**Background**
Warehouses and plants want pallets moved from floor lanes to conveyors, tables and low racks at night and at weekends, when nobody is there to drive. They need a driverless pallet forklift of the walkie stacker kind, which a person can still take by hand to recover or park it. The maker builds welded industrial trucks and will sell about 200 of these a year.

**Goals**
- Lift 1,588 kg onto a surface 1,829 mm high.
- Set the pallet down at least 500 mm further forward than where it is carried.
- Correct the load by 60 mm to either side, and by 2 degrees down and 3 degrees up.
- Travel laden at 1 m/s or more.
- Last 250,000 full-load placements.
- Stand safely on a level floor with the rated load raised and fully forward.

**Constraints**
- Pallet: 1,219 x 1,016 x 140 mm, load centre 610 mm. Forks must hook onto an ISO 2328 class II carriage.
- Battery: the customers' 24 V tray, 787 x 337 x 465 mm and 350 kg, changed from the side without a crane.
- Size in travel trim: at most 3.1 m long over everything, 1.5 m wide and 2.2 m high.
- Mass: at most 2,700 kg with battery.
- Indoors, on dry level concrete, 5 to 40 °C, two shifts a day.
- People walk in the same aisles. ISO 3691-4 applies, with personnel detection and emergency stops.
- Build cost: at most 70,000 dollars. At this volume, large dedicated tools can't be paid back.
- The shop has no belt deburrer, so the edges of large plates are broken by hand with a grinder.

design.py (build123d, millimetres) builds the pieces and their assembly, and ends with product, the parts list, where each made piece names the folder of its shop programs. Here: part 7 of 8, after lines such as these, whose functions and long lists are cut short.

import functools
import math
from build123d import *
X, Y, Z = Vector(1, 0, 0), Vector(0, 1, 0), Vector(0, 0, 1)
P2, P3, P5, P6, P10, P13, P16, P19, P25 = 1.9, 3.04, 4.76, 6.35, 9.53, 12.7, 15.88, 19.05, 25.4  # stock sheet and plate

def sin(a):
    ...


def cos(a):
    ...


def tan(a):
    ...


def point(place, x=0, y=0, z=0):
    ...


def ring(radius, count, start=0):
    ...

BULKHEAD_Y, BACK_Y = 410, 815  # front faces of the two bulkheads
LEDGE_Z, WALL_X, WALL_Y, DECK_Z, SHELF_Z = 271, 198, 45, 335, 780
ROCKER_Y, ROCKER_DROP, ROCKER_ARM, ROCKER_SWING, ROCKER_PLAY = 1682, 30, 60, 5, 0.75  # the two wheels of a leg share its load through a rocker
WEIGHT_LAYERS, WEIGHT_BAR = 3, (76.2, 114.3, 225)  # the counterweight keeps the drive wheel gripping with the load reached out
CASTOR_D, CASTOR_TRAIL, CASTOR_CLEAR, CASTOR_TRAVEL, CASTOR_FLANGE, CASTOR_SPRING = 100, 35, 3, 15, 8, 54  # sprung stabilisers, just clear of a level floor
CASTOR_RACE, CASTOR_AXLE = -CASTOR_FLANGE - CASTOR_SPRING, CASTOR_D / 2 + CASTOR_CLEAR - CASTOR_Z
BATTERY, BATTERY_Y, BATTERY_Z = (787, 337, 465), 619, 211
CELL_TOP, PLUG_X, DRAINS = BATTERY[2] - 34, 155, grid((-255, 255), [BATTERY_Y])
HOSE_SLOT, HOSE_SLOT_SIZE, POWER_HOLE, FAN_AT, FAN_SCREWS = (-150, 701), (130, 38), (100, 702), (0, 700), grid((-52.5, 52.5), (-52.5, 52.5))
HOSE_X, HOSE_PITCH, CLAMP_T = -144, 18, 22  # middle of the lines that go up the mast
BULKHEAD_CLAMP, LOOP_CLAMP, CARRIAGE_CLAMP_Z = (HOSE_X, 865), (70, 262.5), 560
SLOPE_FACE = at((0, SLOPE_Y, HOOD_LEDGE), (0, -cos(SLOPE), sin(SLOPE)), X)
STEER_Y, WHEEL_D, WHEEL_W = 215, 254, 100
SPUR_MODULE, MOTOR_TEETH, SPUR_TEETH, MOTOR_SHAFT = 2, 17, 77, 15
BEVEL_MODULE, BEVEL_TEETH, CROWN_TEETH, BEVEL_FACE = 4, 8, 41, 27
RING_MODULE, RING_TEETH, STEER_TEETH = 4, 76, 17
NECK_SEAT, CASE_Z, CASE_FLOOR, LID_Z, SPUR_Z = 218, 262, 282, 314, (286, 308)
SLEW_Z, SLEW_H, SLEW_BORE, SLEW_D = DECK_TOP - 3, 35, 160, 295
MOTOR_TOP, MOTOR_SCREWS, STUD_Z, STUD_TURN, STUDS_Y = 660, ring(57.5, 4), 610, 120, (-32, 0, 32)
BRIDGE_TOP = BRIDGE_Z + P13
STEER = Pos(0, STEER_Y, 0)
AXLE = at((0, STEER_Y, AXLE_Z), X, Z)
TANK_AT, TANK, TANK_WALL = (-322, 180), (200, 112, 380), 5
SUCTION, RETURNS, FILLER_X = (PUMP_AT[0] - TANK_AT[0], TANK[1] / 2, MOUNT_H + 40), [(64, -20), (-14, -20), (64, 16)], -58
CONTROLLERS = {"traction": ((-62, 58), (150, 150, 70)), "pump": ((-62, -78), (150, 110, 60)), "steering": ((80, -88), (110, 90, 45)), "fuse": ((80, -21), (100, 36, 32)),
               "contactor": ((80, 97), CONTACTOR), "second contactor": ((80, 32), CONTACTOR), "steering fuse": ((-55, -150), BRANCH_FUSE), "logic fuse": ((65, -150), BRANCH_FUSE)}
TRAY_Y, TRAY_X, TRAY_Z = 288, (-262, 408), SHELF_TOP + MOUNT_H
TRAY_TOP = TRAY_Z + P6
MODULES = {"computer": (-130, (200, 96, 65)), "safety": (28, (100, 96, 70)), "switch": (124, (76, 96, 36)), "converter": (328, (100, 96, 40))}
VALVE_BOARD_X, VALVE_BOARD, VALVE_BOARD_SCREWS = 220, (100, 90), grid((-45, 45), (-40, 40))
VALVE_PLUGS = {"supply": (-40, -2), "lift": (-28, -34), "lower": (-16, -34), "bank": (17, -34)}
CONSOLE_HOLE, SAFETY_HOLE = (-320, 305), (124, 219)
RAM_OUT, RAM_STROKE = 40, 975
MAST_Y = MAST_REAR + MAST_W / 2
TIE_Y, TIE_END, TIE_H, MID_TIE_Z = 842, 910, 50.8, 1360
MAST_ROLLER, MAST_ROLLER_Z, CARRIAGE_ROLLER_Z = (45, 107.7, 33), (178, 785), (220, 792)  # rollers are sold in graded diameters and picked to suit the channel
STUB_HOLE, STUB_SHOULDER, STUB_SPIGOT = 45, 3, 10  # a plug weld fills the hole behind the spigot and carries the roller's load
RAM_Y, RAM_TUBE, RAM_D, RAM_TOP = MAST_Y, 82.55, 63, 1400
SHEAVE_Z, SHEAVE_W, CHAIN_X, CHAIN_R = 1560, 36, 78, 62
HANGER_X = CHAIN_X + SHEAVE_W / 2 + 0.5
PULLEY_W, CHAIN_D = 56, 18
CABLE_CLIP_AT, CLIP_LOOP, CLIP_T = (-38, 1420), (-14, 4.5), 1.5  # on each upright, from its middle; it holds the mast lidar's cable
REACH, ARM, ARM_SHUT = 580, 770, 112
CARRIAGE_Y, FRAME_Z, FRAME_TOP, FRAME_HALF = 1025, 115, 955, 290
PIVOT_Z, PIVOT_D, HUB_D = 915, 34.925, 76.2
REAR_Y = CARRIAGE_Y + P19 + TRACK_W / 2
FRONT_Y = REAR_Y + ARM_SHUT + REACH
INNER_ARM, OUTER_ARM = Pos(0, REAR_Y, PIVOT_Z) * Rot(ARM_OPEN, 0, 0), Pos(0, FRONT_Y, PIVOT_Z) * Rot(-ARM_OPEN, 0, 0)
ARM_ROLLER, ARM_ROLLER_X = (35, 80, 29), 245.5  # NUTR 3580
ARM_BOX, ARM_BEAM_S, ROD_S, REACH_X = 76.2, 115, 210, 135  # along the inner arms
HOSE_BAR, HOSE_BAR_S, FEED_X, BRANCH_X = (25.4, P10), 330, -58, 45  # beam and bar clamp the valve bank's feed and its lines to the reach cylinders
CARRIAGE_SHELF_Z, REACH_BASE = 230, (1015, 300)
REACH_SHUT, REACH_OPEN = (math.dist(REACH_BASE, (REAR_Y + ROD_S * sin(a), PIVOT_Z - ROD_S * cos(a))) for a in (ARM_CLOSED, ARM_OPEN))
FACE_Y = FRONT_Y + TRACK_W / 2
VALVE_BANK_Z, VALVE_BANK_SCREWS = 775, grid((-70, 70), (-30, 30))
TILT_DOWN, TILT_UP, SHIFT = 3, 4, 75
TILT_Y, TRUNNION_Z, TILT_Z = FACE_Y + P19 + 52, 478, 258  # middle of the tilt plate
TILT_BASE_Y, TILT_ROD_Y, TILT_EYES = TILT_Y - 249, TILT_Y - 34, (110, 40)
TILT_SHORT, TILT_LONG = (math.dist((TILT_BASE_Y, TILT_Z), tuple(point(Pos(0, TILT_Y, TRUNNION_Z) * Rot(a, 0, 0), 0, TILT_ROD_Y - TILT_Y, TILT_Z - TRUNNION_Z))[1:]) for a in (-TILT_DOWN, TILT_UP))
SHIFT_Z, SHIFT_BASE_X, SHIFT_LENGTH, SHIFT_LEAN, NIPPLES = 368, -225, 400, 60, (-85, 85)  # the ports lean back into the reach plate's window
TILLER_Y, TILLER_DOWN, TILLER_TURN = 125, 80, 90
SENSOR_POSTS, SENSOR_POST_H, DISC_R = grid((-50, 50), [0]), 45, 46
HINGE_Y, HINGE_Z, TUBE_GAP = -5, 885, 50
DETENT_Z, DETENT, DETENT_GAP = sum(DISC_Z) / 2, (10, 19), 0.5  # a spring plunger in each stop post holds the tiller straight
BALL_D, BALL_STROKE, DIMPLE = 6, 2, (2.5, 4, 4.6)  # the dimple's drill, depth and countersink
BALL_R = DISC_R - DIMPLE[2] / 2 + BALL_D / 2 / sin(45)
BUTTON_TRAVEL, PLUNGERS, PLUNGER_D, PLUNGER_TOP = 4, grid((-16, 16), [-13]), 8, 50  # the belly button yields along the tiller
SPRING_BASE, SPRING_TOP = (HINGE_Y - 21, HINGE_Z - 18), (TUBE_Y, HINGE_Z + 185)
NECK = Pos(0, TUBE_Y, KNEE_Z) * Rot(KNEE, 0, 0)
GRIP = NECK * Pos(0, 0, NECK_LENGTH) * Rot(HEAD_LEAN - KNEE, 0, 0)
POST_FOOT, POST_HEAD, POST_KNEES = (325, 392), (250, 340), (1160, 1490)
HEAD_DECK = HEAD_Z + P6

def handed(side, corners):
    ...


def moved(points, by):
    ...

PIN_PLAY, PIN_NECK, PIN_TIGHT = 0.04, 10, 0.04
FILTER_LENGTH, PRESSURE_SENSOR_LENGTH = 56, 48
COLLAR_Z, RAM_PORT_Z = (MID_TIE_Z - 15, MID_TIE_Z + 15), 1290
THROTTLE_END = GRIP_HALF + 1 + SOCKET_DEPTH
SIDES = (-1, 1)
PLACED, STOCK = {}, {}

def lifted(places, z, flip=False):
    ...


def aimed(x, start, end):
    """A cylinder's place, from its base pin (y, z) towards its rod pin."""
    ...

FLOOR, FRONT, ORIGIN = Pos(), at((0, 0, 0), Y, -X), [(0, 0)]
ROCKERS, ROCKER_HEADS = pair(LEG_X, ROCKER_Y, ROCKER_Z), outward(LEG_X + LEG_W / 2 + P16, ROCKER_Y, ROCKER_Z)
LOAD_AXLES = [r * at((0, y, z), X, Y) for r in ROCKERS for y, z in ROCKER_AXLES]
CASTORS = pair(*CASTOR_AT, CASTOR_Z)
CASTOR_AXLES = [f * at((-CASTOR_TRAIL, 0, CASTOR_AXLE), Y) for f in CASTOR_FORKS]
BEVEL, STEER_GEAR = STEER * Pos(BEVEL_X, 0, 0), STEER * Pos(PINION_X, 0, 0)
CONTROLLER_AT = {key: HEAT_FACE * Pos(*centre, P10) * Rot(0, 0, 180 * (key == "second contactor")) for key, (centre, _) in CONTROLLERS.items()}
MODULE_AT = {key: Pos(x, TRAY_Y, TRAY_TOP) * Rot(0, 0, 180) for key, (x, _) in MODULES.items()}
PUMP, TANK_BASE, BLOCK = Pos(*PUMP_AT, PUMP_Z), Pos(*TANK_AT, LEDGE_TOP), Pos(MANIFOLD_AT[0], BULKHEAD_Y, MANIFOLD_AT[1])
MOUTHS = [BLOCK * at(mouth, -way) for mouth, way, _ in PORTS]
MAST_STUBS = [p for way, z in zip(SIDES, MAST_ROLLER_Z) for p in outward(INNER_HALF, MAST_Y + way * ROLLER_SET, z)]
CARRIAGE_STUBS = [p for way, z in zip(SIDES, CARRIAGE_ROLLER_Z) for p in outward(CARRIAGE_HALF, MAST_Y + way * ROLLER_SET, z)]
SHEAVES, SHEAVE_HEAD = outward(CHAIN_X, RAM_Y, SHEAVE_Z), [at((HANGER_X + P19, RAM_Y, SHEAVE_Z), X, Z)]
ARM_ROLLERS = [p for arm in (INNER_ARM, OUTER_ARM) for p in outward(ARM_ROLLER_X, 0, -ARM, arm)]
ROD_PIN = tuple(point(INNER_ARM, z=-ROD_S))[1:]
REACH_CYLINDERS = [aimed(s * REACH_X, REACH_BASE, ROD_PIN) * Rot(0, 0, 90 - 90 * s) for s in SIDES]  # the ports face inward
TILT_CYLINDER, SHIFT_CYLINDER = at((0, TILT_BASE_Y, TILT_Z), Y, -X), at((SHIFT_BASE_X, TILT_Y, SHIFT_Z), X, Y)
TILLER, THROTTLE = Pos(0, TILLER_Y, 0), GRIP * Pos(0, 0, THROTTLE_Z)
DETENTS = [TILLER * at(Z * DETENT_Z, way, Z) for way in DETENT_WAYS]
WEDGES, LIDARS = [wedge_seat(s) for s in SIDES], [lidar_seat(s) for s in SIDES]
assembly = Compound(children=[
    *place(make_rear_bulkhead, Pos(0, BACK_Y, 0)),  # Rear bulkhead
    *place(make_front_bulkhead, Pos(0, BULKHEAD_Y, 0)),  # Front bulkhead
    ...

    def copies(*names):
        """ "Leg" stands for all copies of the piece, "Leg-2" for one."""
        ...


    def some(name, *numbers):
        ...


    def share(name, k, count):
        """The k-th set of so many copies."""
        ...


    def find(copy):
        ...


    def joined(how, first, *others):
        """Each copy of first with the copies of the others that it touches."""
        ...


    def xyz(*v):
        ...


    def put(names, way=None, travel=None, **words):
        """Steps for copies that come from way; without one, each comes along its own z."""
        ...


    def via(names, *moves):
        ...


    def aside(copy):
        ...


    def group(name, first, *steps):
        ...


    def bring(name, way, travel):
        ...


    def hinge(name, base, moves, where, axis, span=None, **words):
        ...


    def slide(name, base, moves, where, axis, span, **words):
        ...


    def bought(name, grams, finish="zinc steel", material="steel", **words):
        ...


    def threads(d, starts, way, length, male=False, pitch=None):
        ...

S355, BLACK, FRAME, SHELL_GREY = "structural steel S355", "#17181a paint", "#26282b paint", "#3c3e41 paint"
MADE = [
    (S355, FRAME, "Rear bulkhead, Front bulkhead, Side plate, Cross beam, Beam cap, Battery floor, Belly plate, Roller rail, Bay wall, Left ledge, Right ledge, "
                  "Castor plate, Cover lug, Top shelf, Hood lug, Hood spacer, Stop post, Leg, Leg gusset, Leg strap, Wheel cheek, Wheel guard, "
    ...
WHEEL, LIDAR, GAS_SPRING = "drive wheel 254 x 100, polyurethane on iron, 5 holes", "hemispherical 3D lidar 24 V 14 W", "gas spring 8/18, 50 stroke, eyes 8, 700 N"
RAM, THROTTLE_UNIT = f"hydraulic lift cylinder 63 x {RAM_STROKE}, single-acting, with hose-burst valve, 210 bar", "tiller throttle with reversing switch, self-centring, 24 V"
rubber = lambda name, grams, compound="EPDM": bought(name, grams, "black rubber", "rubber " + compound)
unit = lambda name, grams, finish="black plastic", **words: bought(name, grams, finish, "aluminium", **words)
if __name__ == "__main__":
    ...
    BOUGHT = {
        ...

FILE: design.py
        "Throttle switch": bought(THROTTLE_UNIT, 110, "black plastic", "PA6"), "Reversing plunger": bought(THROTTLE_UNIT, 23, "steel"),
        "Throttle shaft": bought(THROTTLE_UNIT, 70, "steel", threads=[t for s in SIDES for t in threads(4, [(s * THROTTLE_END, 0, 0)], -X * s, 10)]),
        "Lidar": unit(LIDAR, 620, SHELL_GREY), "Lidar dome": bought(LIDAR, 150, "#0c0d10 plastic", "PC"),
        "Beacon": bought("LED beacon 66 mm, red, 24 V 3 W", 140, "#f0281e plastic", "PC", threads=threads(16, [(0, 0, 0)], -Z, 14, True, 1.5)),
        "Beacon nut": bought("ring nut M16x1.5, slotted, 23 x 4", 7, "chrome", "brass", threads=threads(16, [(0, 0, 0)], Z, 4, pitch=1.5)),
        "Sealing washer": rubber("sealing washer 5.2 x 12 x 2", 0.2), "Grommet": rubber("push-in grommet for a 12 mm hole", 0.7),
        "Lens": bought("M12 lens 3 mm with holder", 9, "black plastic", "glass"),
    }
    pieces = {name: {"folder": name.lower().replace(" ", "_"), "material": material, "finish": finish} for material, finish, names in MADE for name in names.split(", ")} | STOCK | BOUGHT
    for name in ("Skirt screw", "Cover front screw", "Cover side screw", "Hood screw", "Hatch screw", "Gate screw", "Battery lid screw", "Crown screw", "Backrest bolt", "Retainer bolt", "Mast bolt", "Keeper screw", "Hood washer", "Grip washer", "Wing screw"):
        pieces[name]["finish"] = "blackened steel"

    bodies = {
        "chassis": copies("Rear bulkhead"),
        "drive unit": copies("Slewing inner ring", "Turret", "Turret dowel", "Case lid", "Ring gear", "Ring gear screw", "Steering stop", "Traction motor", "Motor screw", "Brake", "Brake screw", "Traction encoder", "Encoder screw", "Bevel case", "Spur case",
                             "Case screw", "Case dowel", "Flange dowel", "Taper plug", "Breather", "Case lid screw", "Bearing shim", "Small cup", "Axle carrier", "Carrier screw", "Shaft seal", "Crown shim", "Axle cup",
                             "Cover cup", "Cover shim", "Axle cover", "Axle cover screw", "Oil plug"),
        "drive wheel": copies("Wheel shaft", "Axle cone", "Shaft key", "Crown wheel", "Cover cone", "Shaft washer", "Shaft bolt", "Drive hub", "Drive tyre", "Wheel bolt"),
        "bevel shaft": copies("Bevel shaft", "Small cone", "Pinion spacer", "Gear spacer", "Spur wheel", "Gear key-2", "Gear circlip-1"),
        "rotor": copies("Traction rotor", "Motor key", "Motor pinion", "Motor circlip", "Gear key-1", "Brake disc", "Rotor magnet"),
        "steering pinion": copies("Steering shaft", "Steering pinion", "Steering key", "Gear circlip-2"),
        **{f"rocker {k}": [c for n, count in (("Rocker plate", 2), ("Rocker bush", 2), ("Load axle", 2), ("Load bearing inner", 4), ("Wheel spacer", 4)) for c in share(n, k, count)] for k in (1, 2)},
        **{f"load wheel {k}": [f"Load wheel-{k}", *share("Load bearing outer", k, 2)] for k in range(1, 5)},
        **{f"castor {part} {k}": [f"Castor {part}-{k}"] for k in (1, 2) for part in ("plunger", "fork", "wheel")},
        "inner mast": copies("Inner channel", "Stop cap", "Inner tie", "Sheave hanger", "Ram plunger", "Sheave pin", "Pivot circlip-1", *(c for n in ("Roller stub", "Mast roller inner", "Pad shim", "Mast thrust pad") for c in some(n, 1, 2, 3, 4))),
        **{f"sheave {k}": [f"Sheave-{k}", f"Pivot bush-{k}"] for k in (1, 2)},
        "hose pulley": copies("Hose pulley"),
        **{f"roller {k}": [f"Mast roller outer-{k}"] for k in range(1, 9)},
        "carriage": copies("Carriage plate", "Carriage side", "Carriage shelf", "Clamp bracket", "Line clamp-2", *some("Clamp screw", 5, 6), "Reach base lug", "Reach buffer", "Pivot shaft-1",
            *(c for n in ("Roller stub", "Mast roller inner", "Pad shim", "Mast thrust pad") for c in some(n, 5, 6, 7, 8)),
                           *(c for n in ("Scissor track", "Track liner", "Hub shim", "Shaft retainer", "Retainer bolt", "Reach pin", "Pin circlip") for c in some(n, 1, 2)),
                           *(c for n in ("Chain anchor", "Anchor nut", "Anchor lock nut") for c in some(n, 3, 4))),
        "inner arms": copies("Inner hub", "Inner boss", "Inner arm stub", "Inner arm tube", "Arm beam", "Hose bar", "Reach rod lug", "Centre pin", "Centre shim", "Centre circlip", "Branch clamp", "Arm clamp screw", *some("Pad shim", 9, 10),
                             *(c for n in ("Line clamp", "Pivot bush", "Reach pin", "Pin circlip") for c in some(n, 3, 4)), *(c for n in ("Scissor arm", "Arm roller inner", "Arm thrust pad") for c in some(n, 1, 2))),
        "outer arms": copies("Outer hub", "Outer boss", "Centre bush", "Outer arm stub", "Outer arm tube", *some("Pivot bush", 5, 6), *some("Pad shim", 11, 12), *(c for n in ("Scissor arm", "Arm roller inner", "Arm thrust pad") for c in some(n, 3, 4))),
        **{f"arm roller {k}": [f"Arm roller outer-{k}"] for k in range(1, 5)},
        **{f"reach {part} {k}": [f"Reach {part}-{k}"] for k in (1, 2) for part in ("barrel", "rod")},
        "reach frame": copies("Reach plate", "Tilt base lug", "Reach rib", "Reach stiffener", "Trunnion lug", "Valve bank", "Valve bank screw", "Pivot shaft-2", "Tilt base pin", "Pin circlip-5", "Trunnion pin", "Pin keeper", "Keeper screw",
                              *(c for n in ("Scissor track", "Track liner", "Hub shim", "Shaft retainer", "Retainer bolt") for c in some(n, 3, 4))),
        "tilt barrel": copies("Tilt barrel"),
        "tilt rod": copies("Tilt rod"),
        "tilt plate": copies("Tilt plate", "Tilt rod lug", "Tilt rod pin", "Pin circlip-6", "Trunnion boss", "Trunnion bush", "Shift lug", "Shift base pin", "Shift circlip-1"),
        "shift barrel": copies("Shift barrel"),
        "shift rod": copies("Shift rod"),
        "forks": copies("Fork plate", "Sensor guard", "Grease nipple", "Shift rod pin", "Shift circlip-2", "Shift boss", "Shift rail", "Wear pad", "Pad screw",
            "Fork", "Fork latch", "Backrest hoop", "Backrest rail", "Backrest bar", "Backrest rod", "Backrest bolt",
                        "Pallet camera", "Pallet switch", "Fork sensor screw", "Pallet"),
        "tiller spindle": copies("Tiller spindle", "Tiller magnet", "Tiller bearing inner", "Tiller spacer", "Pivot circlip-2", "Tiller yoke", "Tiller boot", "Boot screw", "Hinge pin", "Hinge circlip", "Spring base pin",
                                 "Pitch sensor", "Pitch sensor screw"),
        "tiller": copies("Tiller arm", "Tiller lug", "Tiller neck", "Neck cap", "Tiller spine", "Spring top pin", "Spring spacer", "Throttle switch", "Throttle screw",
            "Front grip", "Rear grip", "Grip washer", "Grip screw", "Grommet-1", "Loop insert", "Loop screw",
                         "Keypad", "Keypad screw"),
        "reversing button": copies("Reversing plunger", "Belly button"),
        **{f"detent {k}": [f"Detent ball-{k}"] for k in (1, 2)},
        "spring rod": copies("Gas spring rod"),
        "spring tube": copies("Gas spring tube"),
        "throttle": copies("Throttle shaft", "Butterfly", "Butterfly screw"),
    }

    # Welds are MAG fillets, TIG on the aluminium pods; the arms' hubs are butt-welded through to their tubes, and straps and gussets fill the grooves beside the legs' round corners.
    # Roller stubs are plug-welded from behind only. An outer boss has its groove weld and a fillet round its flange, an inner boss a 9 mm fillet round its inboard end.
    # Screws of the drive unit, mast, reach and tiller get thread locker, the gear case's joint faces flange sealant.
    WELDS = [
        ("Rear bulkhead", "Cross beam", "Battery floor", "Side plate", "Leg", "Leg gusset", "Scanner shelf"), ("Front bulkhead", "Side plate", "Battery floor", "Bay wall", "Left ledge", "Right ledge", "Castor plate", "Top shelf"),
        ("Side plate", "Cross beam", "Battery floor", "Left ledge", "Right ledge", "Top shelf"), ("Bay wall", "Left ledge", "Right ledge", "Castor plate"), ("Cross beam", "Beam cap"), ("Battery floor", "Roller rail"),
        ("Belly plate", "Front bulkhead", "Side plate", "Cross beam", "Belly weight"), ("Weight plate", "Bay wall", "Front bulkhead", "Castor plate"), ("Weight bar", "Bay wall", "Front bulkhead", "Castor plate"),
        ("Cover lug", "Left ledge", "Right ledge"), ("Top shelf", "Hood lug", "Hood spacer", "Stop post", "Tiller housing"), ("Leg", "Leg gusset", "Wheel cheek"), ("Wheel guard", "Wheel cheek"),
        ("Leg strap", "Leg", "Rear bulkhead", "Cross beam"), ("Skirt stay", "Weight bar"),
        ("Outer channel", "Mast foot", "Mast pad", "Mid tie", "Top tie"), ("Mast pad", "Back bar"), ("Inner channel", "Inner tie", "Roller stub", "Stop cap"), ("Inner tie", "Sheave hanger"),
        ("Carriage plate", "Carriage side", "Carriage shelf", "Reach base lug", "Scissor track"), ("Carriage side", "Carriage shelf", "Roller stub", "Clamp bracket"), ("Carriage shelf", "Reach base lug"), ("Scissor track", "Track liner"),
        ("Scissor arm", "Inner hub", "Outer hub", "Inner boss", "Outer boss", "Inner arm stub", "Outer arm stub", "Arm beam", "Hose bar"), ("Inner arm tube", "Inner hub"), ("Outer arm tube", "Outer hub"), ("Arm beam", "Reach rod lug"),
        ("Reach plate", "Scissor track", "Tilt base lug", "Reach rib", "Reach stiffener", "Trunnion lug"), ("Tilt base lug", "Reach rib"), ("Trunnion lug", "Scissor track"),
        ("Tilt plate", "Tilt rod lug", "Trunnion boss", "Shift lug"), ("Fork plate", "Shift rail", "Shift boss", "Sensor guard"), ("Backrest hoop", "Backrest rail", "Backrest bar", "Backrest rod"), ("Backrest bar", "Backrest rail", "Backrest rod"),
        ("Tiller spindle", "Tiller yoke"), ("Tiller arm", "Tiller lug", "Tiller neck"), ("Neck cap", "Tiller neck", "Tiller spine"), ("Post", "Post foot", "Post cap"),
        ("Mast pod", "Mast pod floor", "Mast pod cap"),
    ]
    PRESSES = [
        ("Clip insert", "Document clip"), ("Panel insert", "Control panel"), ("Loop insert", "Front grip"), ("Shell insert", "Pod lid"),  # knurled, and melted in
        ("Battery plug", "Battery"),  # held by its sprung contacts, and pulled by hand
        ("Load wheel", "Load bearing outer"), ("Clinch nut", "Centre cover"), ("Wide bush", "Front bulkhead", "Top shelf"), ("Narrow bush", "Left ledge", "Right ledge", "Top shelf"), ("Slot liner", "Front bulkhead"),
        ("Steering stop", "Ring gear"), ("Case dowel", "Spur case"), ("Flange dowel", "Bevel case"), ("Turret dowel", "Turret"), ("Small cup", "Bevel case", "Spur case"), ("Cover cup", "Axle cover"),
        ("Small cone", "Bevel shaft"), ("Axle carrier", "Shaft seal", "Axle cup"), ("Wheel shaft", "Axle cone", "Cover cone"), ("Dip tube", "Return spigot"),
        ("Oil tank", "Return spigot", "Suction spigot"), ("Roller stub", "Mast roller inner", "Mast thrust pad"), ("Inner arm stub", "Arm roller inner", "Arm thrust pad"), ("Outer arm stub", "Arm roller inner", "Arm thrust pad"),
        ("Pivot bush", "Sheave", "Inner hub", "Outer hub"), ("Centre bush", "Outer boss"), ("Centre pin", "Inner boss"), ("Trunnion bush", "Trunnion boss"), ("Rocker plate", "Rocker bush", "Load axle"),
        ("Crown wheel", "Wheel shaft"), ("Spur wheel", "Bevel shaft"), ("Motor pinion", "Traction rotor"),
        ("Tiller bearing outer", "Tiller housing"), ("Spring base pin", "Tiller yoke"), ("Spring top pin", "Tiller arm"), ("Grommet", "Neck cap", "Mast pod"),
    ]
    GLUED = [("Warning sign", "Skirt"), ("Soft keys", "Control panel"), ("Nose cheek", "Head nose"), ("Lens", "Stereo board"), ("Reach buffer", "Scissor track"), ("Pod lid", "Left pod", "Right pod"), ("Belly button", "Reversing plunger"),
             ("Rotor magnet", "Traction rotor"), ("Tiller magnet", "Tiller spindle")]
    SNAPS = [("Rocker circlip", "Rocker pin"), ("Centre circlip", "Centre pin"), ("Shift circlip", "Shift base pin", "Shift rod pin"), ("Motor circlip", "Traction rotor"),
        ("Gear circlip", "Bevel shaft", "Steering shaft"), ("Pivot circlip-2", "Tiller spindle"),
             ("Pin circlip", "Reach pin", "Tilt base pin", "Tilt rod pin"), ("Hinge circlip", "Hinge pin"), ("Filler cap", "Oil tank")]
    RESTS = [
        ("Battery roller", "Roller rail"), ("Battery", "Battery roller"),  # the rollers turn on their axles when the battery is changed
        ("Fork latch", "Fork"),  # a spring keeps it in its notch; lifted, it lets the fork slide along the plate
    ]
    joins = [j for how, sets in (("weld", WELDS), ("press", PRESSES), ("glue", GLUED), ("snap", SNAPS), ("rests", RESTS), ("crimp", [("Hatch nut", "Hood")])) for names in sets for j in joined(how, *names)]
    joins += [[f"Belly weight-{k}", f"Belly weight-{k + 1}", "weld"] for k in (1, 2)]
    for name, lug in (("Rocker pin", "Wheel cheek"), ("Reach pin-1", "Reach base lug"), ("Reach pin-2", "Reach base lug"), ("Reach pin-3", "Reach rod lug"), ("Reach pin-4", "Reach rod lug"), ("Tilt base pin", "Tilt base lug"),
                      ("Tilt rod pin", "Tilt rod lug"), ("Shift base pin", "Shift lug"), ("Shift rod pin", "Fork plate")):
        joins += [[pin, min(copies(lug), key=lambda c: find(c)[1].distance_to(point(find(pin)[0], z=-PIN_NECK / 2))), "press"] for pin in copies(name)]

    HINGE, CROSSING, BALL_OUT = (0, HINGE_Y, HINGE_Z), point(INNER_ARM, z=-ARM / 2), DISC_R + DETENT_GAP - BALL_R + BALL_D / 2
    along = lambda place: Plane(place).z_dir
    joints = [
        hinge("steer", "chassis", "drive unit", (0, STEER_Y, SLEW_Z + SLEW_H / 2), Z, (-90, 90)),
        hinge("traction", "drive unit", "drive wheel", AXLE.position, X),
        hinge("bevel shaft", "drive unit", "bevel shaft", point(BEVEL, z=NECK_SEAT), Z),
        hinge("rotor", "drive unit", "rotor", point(STEER, z=STUD_Z), Z),
        hinge("steering pinion", "chassis", "steering pinion", point(STEER_GEAR, z=BRIDGE_TOP), Z),
        *(hinge(f"rocker {k}", "chassis", f"rocker {k}", p.position, X, (-ROCKER_SWING, ROCKER_SWING), holds_by="load") for k, p in enumerate(ROCKERS, 1)),  # it swings as its wheels cross a step or a dip in the floor
        *(hinge(f"load wheel {k}", f"rocker {(k + 1) // 2}", f"load wheel {k}", p.position, X) for k, p in enumerate(LOAD_AXLES, 1)),
        *(slide(f"castor spring {k}", "chassis", f"castor plunger {k}", point(p, z=-CASTOR_SPRING / 2), Z, (0, CASTOR_TRAVEL)) for k, p in enumerate(CASTORS, 1)),
        *(hinge(f"castor swivel {k}", f"castor plunger {k}", f"castor fork {k}", point(p, z=CASTOR_RACE - 10), Z) for k, p in enumerate(CASTORS, 1)),
        *(hinge(f"castor wheel {k}", f"castor fork {k}", f"castor wheel {k}", p.position, along(p)) for k, p in enumerate(CASTOR_AXLES, 1)),
        slide("lift", "chassis", "inner mast", (0, RAM_Y, RAM_TOP), Z, (-RAM_OUT, RAM_STROKE - RAM_OUT)),
        slide("carriage", "inner mast", "carriage", (0, MAST_Y, CARRIAGE_ROLLER_Z[0]), Z, (-RAM_OUT, RAM_STROKE - RAM_OUT)),
        *(hinge(f"sheave {k}", "inner mast", f"sheave {k}", p.position, X) for k, p in enumerate(SHEAVES, 1)),
        hinge("hose pulley", "inner mast", "hose pulley", (-HANGER_X - P19 - PULLEY_W / 2, RAM_Y, SHEAVE_Z), X),
        *(hinge(f"roller {k}", "inner mast" if k < 5 else "carriage", f"roller {k}", p.position, X) for k, p in enumerate(lifted(MAST_STUBS + CARRIAGE_STUBS, STUB_SHOULDER + MAST_ROLLER[2] / 2), 1)),
        slide("reach", "carriage", "reach frame", (0, FRONT_Y, PIVOT_Z), Y, (-REACH, 0)),  # no slide: the arms' rollers in their tracks keep the frame upright and level
        hinge("inner arms", "carriage", "inner arms", (0, REAR_Y, PIVOT_Z), X),
        hinge("outer arms", "inner arms", "outer arms", CROSSING, X),
        *(hinge(f"arm roller {k}", "inner arms" if k < 3 else "outer arms", f"arm roller {k}", p.position, X) for k, p in enumerate(lifted(ARM_ROLLERS, ARM_ROLLER[2] / 2), 1)),
        *(hinge(f"reach barrel {k}", "carriage", f"reach barrel {k}", p.position, X) for k, p in enumerate(REACH_CYLINDERS, 1)),
        *(slide(f"reach rod {k}", f"reach barrel {k}", f"reach rod {k}", p.position, along(p), (REACH_SHUT - REACH_OPEN, 0)) for k, p in enumerate(REACH_CYLINDERS, 1)),
        hinge("tilt", "reach frame", "tilt plate", (0, TILT_Y, TRUNNION_Z), X, (-TILT_DOWN, TILT_UP)),
        hinge("tilt barrel", "reach frame", "tilt barrel", TILT_CYLINDER.position, X),
        slide("tilt rod", "tilt barrel", "tilt rod", TILT_CYLINDER.position, Y, [v - TILT_ROD_Y + TILT_BASE_Y for v in (TILT_SHORT, TILT_LONG)]),
        slide("side shift", "tilt plate", "forks", (0, TILT_Y, SHIFT_Z), X, (-SHIFT, SHIFT)),
        hinge("shift barrel", "tilt plate", "shift barrel", SHIFT_CYLINDER.position, Y),
        slide("shift rod", "shift barrel", "shift rod", SHIFT_CYLINDER.position, X, (-SHIFT, SHIFT)),
        hinge("tiller turn", "chassis", "tiller spindle", point(TILLER, z=SHELF_Z), Z, (-TILLER_TURN, TILLER_TURN), holds_by=["Detent ball-1", "Tiller spindle-1"]),
        *(slide(f"detent {k}", "chassis", f"detent {k}", point(p, z=BALL_R), along(p), (BALL_OUT - BALL_STROKE, BALL_OUT)) for k, p in enumerate(DETENTS, 1)),
        hinge("tiller", "tiller spindle", "tiller", HINGE, X, (0, TILLER_DOWN), holds_by=["Gas spring tube-1", "Gas spring rod-1"]),
        hinge("spring rod", "tiller spindle", "spring rod", (0, *SPRING_BASE), X),
        slide("spring tube", "spring rod", "spring tube", (0, *SPRING_BASE), along(aimed(0, SPRING_BASE, SPRING_TOP)), (-48, 2)),
        hinge("throttle", "tiller", "throttle", THROTTLE.position, X, (-30, 30), holds_by=["Throttle shaft-1", "Throttle switch-1"]),
        slide("reversing button", "tiller", "reversing button", point(THROTTLE, 0, PLUNGERS[0][1], 10), -along(GRIP), (0, BUTTON_TRAVEL), holds_by=["Reversing plunger-1", "Throttle switch-1"]),
    ]
    loops = [
        {"between": ["outer arms", "reach frame"], "at": xyz(0, FRONT_Y, PIVOT_Z), "axis": xyz(X)},
        *({"between": [f"reach rod {k}", "inner arms"], "at": xyz(s * REACH_X, *ROD_PIN), "axis": xyz(X)} for k, s in enumerate(SIDES, 1)),
        {"between": ["tilt rod", "tilt plate"], "at": xyz(0, TILT_ROD_Y, TILT_Z), "axis": xyz(X)},
        {"between": ["shift rod", "forks"], "at": xyz(point(SHIFT_CYLINDER, z=SHIFT_LENGTH)), "axis": xyz(Y)},
        {"between": ["spring tube", "tiller"], "at": xyz(0, *SPRING_TOP), "axis": xyz(X)},
    ]
    couples = [
        {"follows": "bevel shaft", "drive": "traction", "ratio": CROWN_TEETH / BEVEL_TEETH, "between": ["Bevel shaft-1", "Crown wheel-1"], "unit": True},
        {"follows": "rotor", "drive": "bevel shaft", "ratio": -SPUR_TEETH / MOTOR_TEETH, "between": ["Motor pinion-1", "Spur wheel-1"]},
        {"follows": "steering pinion", "drive": "steer", "ratio": -RING_TEETH / STEER_TEETH, "between": ["Steering pinion-1", "Ring gear-1"]},
        {"follows": "carriage", "drive": "lift", "ratio": 1, "cable": True},
        *({"follows": f"roller {k}", "drive": "lift" if k < 5 else "carriage", "between": [f"Mast roller outer-{k}", f"{'Outer' if k < 5 else 'Inner'} channel-{2 - k % 2}"], "friction": True} for k in range(1, 9)),
    ]

    UP, DOWN = Z, -Z
    bearing = lambda stem, k, way=None: put([f"{stem} outer-{k}", f"{stem} inner-{k}"], way)
    rollers = lambda stem, pad, numbers, shims=0: [s for k in numbers for s in bearing(stem, k) + put(f"Pad shim-{shims + k}") + put(f"{pad}-{k}")]
    anchors = lambda *numbers: [s for name in ("Chain anchor", "Anchor nut", "Anchor lock nut") for s in put(some(name, *numbers), None, 90)]

    order = [{"put": ["Rear bulkhead-1"]}, *(step for steps in [
        put("Cross beam", -Y), put("Battery floor", UP), group("belly", "Belly plate", *(put(f"Belly weight-{k}", UP) for k in (1, 2, 3))), bring("belly", DOWN, 110), put("Front bulkhead", -Y), put("Side plate", aside), put("Roller rail", UP), put("Beam cap"), put("Bay wall", -Y), put("Castor plate", aside),
        put("Weight bar", DOWN), put("Skirt stay"), *(put(share("Weight plate", k + 1, 2), aside) for k in range(WEIGHT_LAYERS)), put(["Left ledge", "Right ledge"], aside), put("Scanner shelf", Y),
        put("Cover lug", UP), put("Top shelf", UP), put(["Hood lug", "Hood spacer", "Stop post", "Tiller housing"], UP), put("Leg", Y), put("Leg gusset", UP), put("Leg strap", DOWN), put("Wheel cheek", UP), put("Wheel guard", UP),
        put("Wing screw"),
        bearing("Tiller bearing", 1, DOWN), put("Tiller spacer"), bearing("Tiller bearing", 2),
        *(group(f"load wheel {k}", f"Load wheel-{k}", bearing("Load bearing", 2 * k - 1), bearing("Load bearing", 2 * k)) for k in range(1, 5)),
        *(group(f"rocker {k}", f"Rocker plate-{2 * k - 1}", put(share("Load axle", k, 2), X), put(some("Wheel spacer", 4 * k - 2, 4 * k), X, 100), bring(f"load wheel {2 * k - 1}", X, 100), bring(f"load wheel {2 * k}", X, 100),
                put(some("Wheel spacer", 4 * k - 3, 4 * k - 1)), put(f"Rocker plate-{2 * k}", X), put(share("Rocker bush", k, 2))) + bring(f"rocker {k}", DOWN, 120) for k in (1, 2)),
        put("Rocker pin"), put("Rocker circlip"),
        *(put([f"Castor {part}-{k}" for part in ("top", "plunger", "spring", "fork", "wheel")], DOWN, 190) for k in (1, 2)),
        *(via(some("Castor screw", *ks), (0, 0, -25), (80 * s, 0, 0), (0, 0, -160)) for s, ks in zip(SIDES, ((1, 2, 5, 6), (3, 4, 7, 8)))),
        put(some("Safety scanner", 1, 2), aside), put(some("Safety scanner", 3, 4), Y), *(via(share("Scanner screw", k, 4), (0, 0, 45), (150 * s, 0, 0)) for k, s in enumerate(2 * SIDES, 1)),
        put(["Wide bush", "Narrow bush", "Slot liner", "Horn"]),
        put(["Bulkhead clamp", "Line clamp-1"]), put(some("Clamp screw", 1, 2, 3, 4)),

        group("controllers", "Heat plate", put(["Traction controller", "Pump controller", "Steering controller", "Contactor", "Main fuse", "Steering fuse", "Logic fuse"]), put("Controller screw")),
        bring("controllers", -Y, 420), put("Heat plate bolt"), put("Fan"), put("Fan screw"),
        group("manifold", "Manifold", put(["Relief valve", "Lift valve", "Lowering valve"]), put(["Port fitting", "Port plug", "Oil filter", "Pressure sensor"])),

        group("bevel shaft", "Bevel shaft", put("Small cone-1", UP, 110), put("Pinion spacer", UP, 90), put("Small cone-2", UP, 70), put("Gear spacer", UP, 50)),
        group("spur case", "Spur case", put("Bearing shim-2", DOWN, 30), put("Small cup-2", DOWN), put("Taper plug-1")),
        group("axle carrier", "Axle carrier", put("Shaft seal", -X), put("Crown shim", X, 80), put("Axle cup", X, 80)),
        group("axle cover", "Axle cover", put("Cover shim", -X, 35), put("Cover cup", -X), put(["Oil plug", "Taper plug-2"])),
        group("turret", "Turret", put("Turret dowel", DOWN), put("Breather")),
        group("gear case", "Bevel case", put("Bearing shim-1", UP, 70), put("Small cup-1", UP, 70), bring("bevel shaft", UP, 110), put("Flange dowel"),
              bring("spur case", UP, 70), put("Case screw", UP, 80), put("Gear key-2"), put("Spur wheel", UP), put("Gear circlip-1"),
              put("Case dowel"), bring("axle carrier", -X, 30), put("Carrier screw"), put("Wheel shaft", -X), put("Axle cone", X, 165), via("Shaft key", (0, 0, 6), (110, 0, 0)),
              put("Crown wheel", X, 140), put("Cover cone", X), put("Shaft washer"), put("Shaft bolt"),
              bring("axle cover", X, 45), put("Axle cover screw")),
        group("steering gear", "Steering bridge", put(["Steering motor", "Steering shaft"], UP, 70), put("Steering motor screw"), put("Steering key"), put("Steering pinion", DOWN), put("Gear circlip-2")),
        group("drive unit", "Drive deck", put(["Slewing outer ring", "Slewing inner ring"]), put("Slewing screw"), bring("turret", DOWN, 50), put("Case lid", DOWN), put("Ring gear", UP), put("Ring gear screw"), put("Steering stop"),
              put(["Traction motor", "Traction rotor"], UP, 170), put("Motor screw"), put("Motor key"), put("Motor pinion", DOWN), put("Motor circlip"), bring("gear case", DOWN, 60),
              *(via(some("Case lid screw", k, k + 2, k + 4), (0, 0, -70), (0, 150 * s, 0)) for k, s in zip((1, 2), SIDES)),
              put(["Drive hub", "Drive tyre"], -X), put("Wheel bolt"), put("Gear key-1"), put(["Brake", "Brake disc"], UP, 80), put("Brake screw"), put("Rotor magnet"), put("Traction encoder"), put("Encoder screw"),
              put("Steering pillar"), bring("steering gear", UP, 60), put("Pillar screw")),
        bring("drive unit", -Y, 420), *(via(some("Deck bolt", k, k + 1), (0, 0, 55), (100 * s, 0, 0), (0, -400, 0)) for k, s in zip((1, 3), SIDES)), via("@manifold", (0, -5, 0), (-130, 0, 0), (0, -420, 0)), put("Manifold bolt"),
        put("Rubber mount"), via("Power pack", (0, -170, 0), (-280, 0, 0)), via(some("Mount screw", 1, 2), (0, 0, 120), (0, -420, 0)), put(some("Mount screw", 3, 4), None, 420), put("Tank rod", UP, 30),
        *(group(f"return {k}", f"Return spigot-{k}", put(f"Dip tube-{k}", DOWN, 35)) for k in (1, 2, 3)),
        group("tank", "Oil tank", put("Suction spigot"), *(bring(f"return {k}", UP, TANK[2]) for k in (1, 2, 3)), put("Filler cap")), bring("tank", -X, 320), put("Tank strap", UP, 30), put("Tank nut"), put("Tank peg"), put("Tank peg screw"),

        group("outer mast", "Mast foot", put("Outer channel", UP, 30), put("Mast pad", -Y), put("Back bar", -Y), put(["Mid tie", "Top tie"], -Y)),
        group("carriage", "Carriage plate", put("Carriage side", -Y), put("Carriage shelf", -Y), put("Clamp bracket", -Y), put("Reach base lug", UP),
              put(some("Scissor track", 1, 2), Y), put(some("Track liner", 1, 2), Y, 40), put(some("Roller stub", 5, 6, 7, 8)),
              put("Reach buffer", Y), put("Line clamp-2"), put(some("Clamp screw", 5, 6)), rollers("Mast roller", "Mast thrust pad", range(5, 9)), anchors(3, 4)),
        *(group(f"sheave {k}", f"Sheave-{k}", put(f"Pivot bush-{k}")) for k in (1, 2)),
        group("ram", ["Ram barrel", "Ram plunger"], anchors(1, 2)),
        group("inner mast", "Inner channel-1", put("Inner tie", X), put("Inner channel-2", X), put("Sheave hanger", Y), put("Stop cap"), put(some("Roller stub", 1, 2, 3, 4)), rollers("Mast roller", "Mast thrust pad", range(1, 5)),
              bring("ram", Y, 200), bring("sheave 1", Y, 140), bring("sheave 2", Y, 140), put("Hose pulley", Y), put("Sheave pin"), put("Pivot circlip-1"), bring("carriage", DOWN, 920)),
        bring("outer mast", Y, 300), put("Mast bolt"), bring("inner mast", UP, 1750), put("Collar washer"), put("Collar screw"), put("Height encoder", Y), put("Height encoder screw"), put("Cable clip"), put("Cable clip screw"),
        *(group(f"mast pod {k}", f"Mast pod-{k}", put(f"Mast pod floor-{k}", DOWN), put(f"Mast pod cap-{k}"), put(f"Grommet-{k + 1}"), put(f"Mast lidar-{k}"), put(some("Mast lidar screw", *range(4 * k - 3, 4 * k + 1)))) + bring(f"mast pod {k}", X * s, 40)
          for k, s in zip((1, 2), SIDES)), put("Mast pod screw", None, 120),

        group("inner arms", "Inner arm tube", put("Inner hub"), put("Scissor arm-1", -X, 110), put("Arm beam", X, 30), put("Scissor arm-2", X, 110), put("Reach rod lug", -along(INNER_ARM)),
              put("Hose bar"), put("Inner boss"), put("Inner arm stub"), put(some("Pivot bush", 3, 4)),
              rollers("Arm roller", "Arm thrust pad", (1, 2), 8), put(["Branch clamp", *some("Line clamp", 3, 4)]), put("Arm clamp screw")),
        group("reach frame", "Reach plate", put(some("Scissor track", 3, 4), -Y), put(some("Track liner", 3, 4), -Y, 40), put("Tilt base lug", -Y), put("Reach rib", -Y), put("Reach stiffener", Y),
              put("Trunnion lug", aside), put("Valve bank", -Y), put("Valve bank screw")),
        group("scissors", "Outer arm tube", put("Outer hub"), put(some("Scissor arm", 3, 4), aside, 75), put("Outer boss"), put("Outer arm stub"), put(["Centre bush", *some("Pivot bush", 5, 6)]), rollers("Arm roller", "Arm thrust pad", (3, 4), 8),
              bring("inner arms", -along(OUTER_ARM), 850), put("Centre shim", UP, 130), put("Centre pin"), put("Centre circlip"), bring("reach frame", DOWN, 420),
              put(some("Hub shim", 3, 4), UP, 80), put("Pivot shaft-2"), put(some("Shaft retainer", 3, 4)), put(some("Retainer bolt", 3, 4))),
        bring("scissors", UP, 420), put(some("Hub shim", 1, 2), UP, 80), put("Pivot shaft-1"), put(some("Shaft retainer", 1, 2)), put(some("Retainer bolt", 1, 2)),
        *(put([f"Reach barrel-{k}", f"Reach rod-{k}"], Y, 90) for k in (1, 2)),
        *(via(f"Reach pin-{k}", (-75 * s, 0, 0), (0, 300, 0), (800 * s, 0, 0)) + via(f"Reach pin-{k + 2}", (-75 * s, 0, 0), (0, 60, 0), (0, 0, 300)) for k, s in zip((1, 2), SIDES)), put(some("Pin circlip", 1, 2, 3, 4), None, 8),
        put(["Tilt barrel", "Tilt rod"], -Y), put("Tilt base pin"), put("Pin circlip-5"),
        group("fork plate", "Fork plate", put("Shift boss"), put("Sensor guard", Y), put("Shift rail", -Y), put("Wear pad", X), put("Pad screw"), put("Grease nipple")),
        group("tilt plate", "Tilt plate", put(["Tilt rod lug", "Shift lug"], -Y), put("Trunnion boss"), put("Trunnion bush"), put(["Shift barrel", "Shift rod"], Y), put("Shift base pin"), put("Shift circlip-1"),
              bring("fork plate", X, 820), put("Shift rod pin"), put("Shift circlip-2")),
        bring("tilt plate", Y, 120), put("Trunnion pin"), put("Pin keeper", -Y), put("Keeper screw"), put("Tilt rod pin"), put("Pin circlip-6"),
        put("Fork", aside, 300), put("Fork latch"), put(["Pallet camera", "Pallet switch"]), put("Fork sensor screw"),
        group("backrest", "Backrest rail", put("Backrest bar"), put("Backrest rod"), put("Backrest hoop", UP)), bring("backrest", UP, 260), put("Backrest bolt"),

        group("tray", "Electronics tray", put(["Computer", "Safety controller", "Network switch", "Converter"]), put("Module screw"), put(some("Board spacer", 1, 2, 3, 4)), put("Valve board"), put("Valve board screw")),
        bring("tray", UP, 40), put(some("Mount screw", 5, 6, 7, 8)),
        *(group(f"post {k}", f"Post foot-{k}", put(f"Post-{k}", UP, 30), put(f"Post cap-{k}")) + bring(f"post {k}", UP, 30) for k in (1, 2)), put("Foot screw"),
        group("panel", "Control panel", put("Panel insert"), put("Display"), put("Display screw"), put(["Soft keys", "Reset surround"]), put(["Reset button", "Push button-1", "Push button-2"]), put(some("Switch nut", 1, 2, 3), None, 50)),
        group("document clip", "Document clip", put("Clip insert")),
        group("hood", "Hood", put("Hatch nut"), bring("panel", along(SLOPE_FACE), 50), put("Panel screw"), bring("document clip", along(SLOPE_FACE), 20), put("Clip screw"), put(["Push button-3", "Key switch"]), put("Stop base"), put("Stop button"),
              put(some("Switch nut", 4, 5, 6, 7), None, 70)),
        bring("hood", UP, 100),
        group("spindle", "Tiller spindle", put("Tiller yoke", UP), put("Tiller magnet", DOWN), put("Pitch sensor"), put("Pitch sensor screw")), bring("spindle", UP, 100), put("Pivot circlip-2"),
        *(put([f"Detent plunger-{k}", f"Detent ball-{k}"], None, 30) for k in (1, 2)),
        put("Sensor post", DOWN), put("Tiller sensor", -Y, 150), via("Tiller sensor screw", (0, 0, -62), (0, -150, 0)),
        group("centre cover", "Centre cover", put("Clinch nut")), bring("centre cover", -Y, 120), put("Hood washer"), put("Hood screw"), put("Hood rear screw"), put("Hatch cover", None, 120), put("Hatch screw", None, 120),
        put("Tiller boot", UP), put("Boot screw", None, 130),
        group("front grip", "Front grip", put("Loop insert")), group("rear grip", "Rear grip", put("Keypad"), put("Keypad screw")),
        group("tiller", "Tiller arm", put("Tiller lug", DOWN), put("Tiller neck", along(NECK)), put("Neck cap"), put("Tiller spine"), put("Grommet-1"),
              *(via(f"Spring spacer-{k}", (-8 * s, 0, 0), (0, 0, -220)) for k, s in zip((1, 2), SIDES)), put(["Gas spring tube", "Gas spring rod"], DOWN), put("Spring top pin"),
              put(["Throttle switch", "Throttle shaft", "Reversing plunger"]), put("Throttle screw"), bring("front grip", -Plane(GRIP).y_dir, 60), bring("rear grip", Plane(GRIP).y_dir, 60),
              put("Grip washer", None, 30), put(["Grip screw", "Loop screw"], None, 40), put("Butterfly"), put("Butterfly screw", None, 40), put("Belly button")),
        bring("tiller", UP, 100), put("Hinge pin"), put("Hinge circlip"), put("Spring base pin"),

        *(group(f"camera {k}", f"Camera mount-{k}", put(some("Board spacer", 2 * k + 3, 2 * k + 4)), put(f"Stereo board-{k}"), put(some("Stereo board screw", 2 * k - 1, 2 * k)), put(some("Lens", 2 * k - 1, 2 * k))) for k in range(1, 6)),
        *(group(f"pod {k}", name, put(f"Lidar bracket-{k}", Plane(WEDGES[k - 1]).y_dir), put(share("Lidar spacer", k, 3)), put(f"Lidar wedge-{k}"), put(share("Wedge screw", k, 3), None, 60),
            put(f"Pod lid-{k}", UP), put(some("Shell insert", *inserts)), put([f"Lidar-{k}", f"Lidar dome-{k}"]),
                put(some("Lidar screw", 3 * k - 2, 3 * k - 1, 3 * k))) for k, name, inserts in ((1, "Left pod", (4, 5, 6)), (2, "Right pod", (1, 2, 3)))),
        group("nose", "Head nose", put("Nose cheek", -Y), put("Beacon gasket"), put("Beacon"), put("Beacon nut")),
        group("head", "Head plate", *(bring(f"camera {k}", UP, 30) for k in range(1, 6)), put("Camera mount screw"), put("Crown pillar", UP, 20), bring("pod 1", DOWN, 30), bring("pod 2", DOWN, 30), put(["Shell screw", "Bracket screw"])),
        bring("head", UP, 230), put("Head screw"), put("Head crown"), bring("nose", -Y, 160), put("Sealing washer"), put("Crown screw"),

        put("Battery roller", UP, 580), put("Battery", -X, 900), put("Battery plug", -X, 30),
        *(group(f"gate {k}", f"Battery gate-{k}", put(f"Battery buffer-{k}")) + bring(f"gate {k}", X * s, 70) for k, s in zip((1, 2), SIDES)), put("Gate screw"), put("Battery lid", UP, 50), put("Battery lid screw"),
        put(["Left cover", "Right cover"], lambda c: aside(c) - Y), put("Cover front screw"), put("Cover side screw"),
        put("Skirt", -Y), put("Skirt screw"), put("Warning sign"), put("Pallet", Y, 1100),
    ] for step in steps)]

    def run(d, finish, *way):
        """A cable round the corners given, bent to 3.3 diameters; a body's name holds for the corners after it, and at FREE it hangs in a slack bight."""
        stretches, body, through = [[]], "chassis", []
        for item in way:
            if item is FREE:
                stretches.append([])
            elif isinstance(item, str):
                body = item
            else:
                stretches[-1].append((body, Vector(item)))
        for corners in stretches:
            legs = [b[1] - a[1] for a, b in zip(corners, corners[1:])]
            through.append((*corners[0], legs[0]))
            for (body, p), before, after in zip(corners[1:], legs, legs[1:]):
                tangent = 3.3 * d * tan(before.get_angle(after) / 2)
                through += [(body, p - before.normalized() * tangent, before), (body, p + after.normalized() * tangent, after)][:1 + (tangent > 1)]
            through.append((*corners[-1], legs[-1]))
        return {"d": d, "finish": finish, "through": [[body, xyz(p), xyz(w.normalized())] for body, p, w in through]}

    def over(x):
        """Half a turn over the sheave pin."""
        return [["inner mast", xyz(x, RAM_Y - CHAIN_R * cos(a), SHEAVE_Z + CHAIN_R * sin(a)), xyz(0, sin(a), cos(a))] for a in range(0, 181, 45)]

    def along_arms(x):
        """From the carriage between the inner arms' tube and beam, close by their pivot, and through both of their clamps."""
        gap, height = ARM_BEAM_S / 2, (ARM_BOX + CLAMP_T) / 2
        return (x, CARRIAGE_RISER_Y, 720), FREE, "inner arms", point(INNER_ARM, x, -20, -gap), point(INNER_ARM, x, height, -gap), point(INNER_ARM, x, height, -HOSE_BAR_S - 20), FREE, "reach frame"

    def bank_end(side, out, y, z):
        """Up the reach plate, and into an end of the valve bank."""
        return (side * (85 + out), FACE_Y - y, 640), (side * (85 + out), FACE_Y - y, VALVE_BANK_Z + z), (side * 85, FACE_Y - y, VALVE_BANK_Z + z)

    def reeved(d, finish, groove, before, after, beside=0):
        """From the chassis over a groove of the hose pulley, and along the inner arms to the reach frame."""
        x, feed = (v - HOSE_PITCH * (groove - 1) + beside for v in (HOSE_X, FEED_X))
        up = run(d, finish, *before, (x, RISER_Y, SLOT_TOP), (x, RISER_Y, 1220), (x, RAM_Y - CHAIN_R, 1320), (x, RAM_Y - CHAIN_R, MID_TIE_Z + 30))
        down = run(d, finish, "carriage", (x, RAM_Y + CHAIN_R, CARRIAGE_CLAMP_Z + 40), (x, RAM_Y + CHAIN_R, 470 + 15 * groove), (feed, CARRIAGE_RISER_Y, 470 + 15 * groove), *along_arms(feed), *after)
        return {**up, "through": up["through"] + over(x) + down["through"]}

    def branch(d, finish, k, side, z, face, end):
        """From a reach cylinder's inner side, through place k of the branch clamps, to the valve bank."""
        x, barrel = BRANCH_X + HOSE_PITCH * (k - 2), REACH_CYLINDERS[side > 0]
        return run(d, finish, f"reach barrel {1 + (side > 0)}", point(barrel, -face, 0, z), point(barrel, side * x - REACH_X, 0, z), point(barrel, side * x - REACH_X, 0, z + 40),
            FREE, "carriage", (x, CARRIAGE_RISER_Y, 710), *along_arms(x), *bank_end(1, *end))

    def bank_foot(x, y, low):
        """From the valve bank's underside down the reach plate."""
        return "reach frame", (x, FACE_Y - y, VALVE_BANK_Z - 40), (x, FACE_Y - y, low)

    def shift_port(z, *outs):
        return "shift barrel", *(point(SHIFT_CYLINDER, -out * sin(SHIFT_LEAN), out * cos(SHIFT_LEAN), z) for out in outs)

    def stud(key, k, count, out=0):
        w, d, h = CONTROLLERS[key][1]
        return point(CONTROLLER_AT[key], (k - (count - 1) / 2) * (w - 44) / (count - 1), d / 2 - 10, h + out)

    def motor_lead(k):
        """Through the clamp under the shelf, in a bight over the brake, and down to its lug: leads and studs sweep no more than 135 round the steering axis."""
        y, lug = LOOP_CLAMP[1] + HOSE_PITCH * (1 - k), point(STEER * Rot(0, 0, STUD_TURN), 120, STUDS_Y[k], STUD_Z + 4)
        return run(13, ORANGE, stud("traction", k, 5), stud("traction", k, 5, 50 + HOSE_PITCH * k), (110 + 10 * k, y, LOOP_Z), (30, y, LOOP_Z), (-20, y, LOOP_Z), FREE, "drive unit", (lug.X, lug.Y, 680), lug)

    def socket(key, x=0, out=0):
        place, (w, d, h) = (CONTROLLER_AT[key], CONTROLLERS[key][1]) if key in CONTROLLERS else (MODULE_AT[key], MODULES[key][1])
        return point(place, x, 6 - d / 2, h + out)

    def plug(key, x=0, out=30):
        return socket(key, x, out), socket(key, x)

    def port(k, out=0):
        return point(MOUTHS[k], z={5: FILTER_LENGTH, 6: PRESSURE_SENSOR_LENGTH}.get(k, 18) + out)

    def tank_return(k):
        return point(TANK_BASE, *RETURNS[k], TANK[2] + 75), point(TANK_BASE, *RETURNS[k], TANK[2] + 12)

    def shelf_hole(k):
        x, y = moved(ring(15, 7) + ORIGIN, CONSOLE_HOLE)[k]
        return (x, y, 735), (x, y, 920)

    def console(k, key, x=0):
        """From under the shelf, through its hole, to a module in the console."""
        return *shelf_hole(k), (*tuple(socket(key, x))[:2], 920), socket(key, x)

    def safety_way(k):
        """Through the shelf's hole for the stop circuits, to the safety controller's front socket."""
        (x, y), (_, d, h) = moved(ring(7, 5, 90), SAFETY_HOLE)[k], MODULES["safety"][1]
        end = point(MODULE_AT["safety"], 5.5 * (k - 2), d / 2 - 6, h)
        return (x, y, 758), (x, y, 828), (x, y + 42, 906), end + Z * 22, end

    def across(y, z):
        """Under the shelf from right to left, behind the motor's leads."""
        return (150, y, z), (-200, y, z)

    def post_way(s):
        foot, head = handed(s, [POST_FOOT, POST_HEAD])
        return (*head, HEAD_DECK + 40), (*head, POST_KNEES[1]), (*foot, POST_KNEES[0]), (*foot, 745)

    def post_foot(s, y):
        return across(y, 748) if s > 0 else [(-230, y, 745)]

    def board(key):
        x, y = VALVE_PLUGS[key]
        return (VALVE_BOARD_X + x, TRAY_Y + y, 880), (VALVE_BOARD_X + x, TRAY_Y + y, TRAY_TOP + 7)

    RED, HOSE, GREY, ORANGE, YELLOW, FREE = "#b5232e plastic", "black rubber", "#55585c plastic", "#e0701c plastic", "#e8d21c plastic", None
    PLUG, SLOT_TOP, CARRIAGE_RISER_Y = Vector(PLUG_X - 80, BATTERY_Y, BATTERY_Z + CELL_TOP + 27), HOSE_SLOT[1], CARRIAGE_Y + P19 + 8
    RISER_Y, RAM_HOSE_X, THIN_X, LOOP_Z = BACK_Y - CLAMP_T / 2, HOSE_X + 2 * HOSE_PITCH, HOSE_X - 2 * HOSE_PITCH, SHELF_Z - CLAMP_T / 2
    CLIP_Y = MAST_Y + CABLE_CLIP_AT[0] + CLIP_LOOP[0]
    link = lambda d, finish, a, b, out=50: run(d, finish, stud(*a), stud(*a, out), stud(*b, out + stud(*b).Y - stud(*a).Y), stud(*b))
    behind = lambda face, x=0, y=0, z=-47: (point(face, x, y, z), point(face, x, y, z - 25))
    on_motor = lambda z, *radii: ("drive unit", *(point(STEER * Rot(0, 0, STUD_TURN - 90), r, 0, z) for r in radii))
    tiller_foot = lambda y, z: ((0, TILLER_Y + y, z), (-60, 80 + y, z), (-190, 110 + y, z + 20), (-230, 250 + y, 750))
    # Supply: the 24 V 400 Ah battery, by its 350 A plug, the 350 A fuse and two 400 A contactors in series (70 mm2, 15 thick), feeds
    #   the traction controller (350 A peak): three phases to the motor (50 mm2) in a clamped loop that lets it steer, one channel of the encoder, horn (2 A) and fan;
    #   the pump controller (300 A peak): three phases to the pump motor; through a 60 A fuse the steering controller (70 A peak): motor and one channel of its encoder on one 10 mm cable.
    #   All three at rated power draw 343 A; over the CAN harness they share a battery limit of 350 A, steering first, so their peaks don't add.
    # Logic: 24 V 16 A from the isolated converter, which is fed ahead of the contactors through a 25 A fuse and turned on by the key switch, for
    #   the computer (2.5 A): display with its soft keys, and through the posts five stereo boards and two lidars;
    #   the Ethernet switch (1.2 A): computer, safety controller, mast lidars, and over the hose pulley the pallet camera, whose switching input reads the pallet sensor;
    #   the safety controller (2 A): two stop buttons, reset, horn button, two scanners in the skirt and two at the mast's foot, beacon, the ram's pressure sensor,
    #   the tiller's throttle, reversing button, keypad, angle sensor and the switch at its hinge, and the second channels of the traction and steering encoders.
    # Commands: the CAN bus runs computer - safety controller - traction - pump - steering controller, with the height encoder on a branch.
    # Stop: each channel of the safety controller holds one contactor (0.5 A) and reads its mirror contact back, and each switches one pole of the brake's coil (1.7 A), all on cables of their own.
    #   It also enables the controllers, and commands the valve board (5 A), which its 6 A relay output feeds: lift and lowering valves, and over the hose pulley the valve bank and the cylinders' position sensors.
    #   A stop button drops all of these at once, so the drives lose power, the valves shut and the brake falls in. At a scanner's trip the motor brakes first, and they drop at rest,
    #   or as soon as the speed leaves its ramp. A contactor that stays shut bars the next start. The frame carries no current.
    #   It bars lifting and reaching out once the ram stays above 165 bar for half a second, until the load is set down (overload, 110 % of the rated load; lowering and drawing in stay free),
    #   and lowering when the pressure falls to that of the bare mast (slack chain), and allows only 0.3 m/s with the reach out or the load high.
    #   For travel forks first the pallet is carried 200 above the floor, so that the scanners at the mast's foot see under it.
    # Oil: tank, strainer, pump, and straight to the relief valve; the lift valve with its load check to the ram, and the lowering valve back through the filter, which has a bypass;
    #   a feed and a return over the pulley to the valve bank, and two hoses to each of its cylinders. All three returns end under the oil.
    cables = [
        *({"d": CHAIN_D, "finish": "blackened steel", "through": [["chassis", xyz(x, RAM_Y - CHAIN_R, COLLAR_Z[1] + 26), xyz(Z)], *over(x), ["carriage", xyz(x, RAM_Y + CHAIN_R, CARRIAGE_SHELF_Z + P25 + 26), xyz(-Z)]]} for x in (-CHAIN_X, CHAIN_X)),
        run(15, RED, PLUG - Y * 15, PLUG + (-55, -15, 0), (20, 520, 700), (108, 472, 702), (108, 380, 702), (140, 300, 665), stud("fuse", 0, 2, 75), stud("fuse", 0, 2)),
        run(15, HOSE, PLUG + Y * 15, PLUG + (-75, 15, 0), (0, 510, 700), (92, 468, 702), (92, 380, 702), (140, 278, 690), stud("traction", 3, 5, 55), stud("traction", 3, 5)),
        link(15, RED, ("fuse", 1, 2), ("contactor", 1, 2), 103), link(15, RED, ("contactor", 0, 2), ("second contactor", 1, 2)), link(15, RED, ("second contactor", 0, 2), ("traction", 4, 5), 67),
        link(13, RED, ("traction", 4, 5), ("pump", 4, 5)), link(13, HOSE, ("traction", 3, 5), ("pump", 3, 5)),
        link(6, RED, ("pump", 4, 5), ("steering fuse", 0, 2), 25), link(6, RED, ("steering fuse", 1, 2), ("steering", 0, 4), 45), link(6, HOSE, ("pump", 3, 5), ("steering", 1, 4), 35),
        *(motor_lead(k) for k in range(3)),
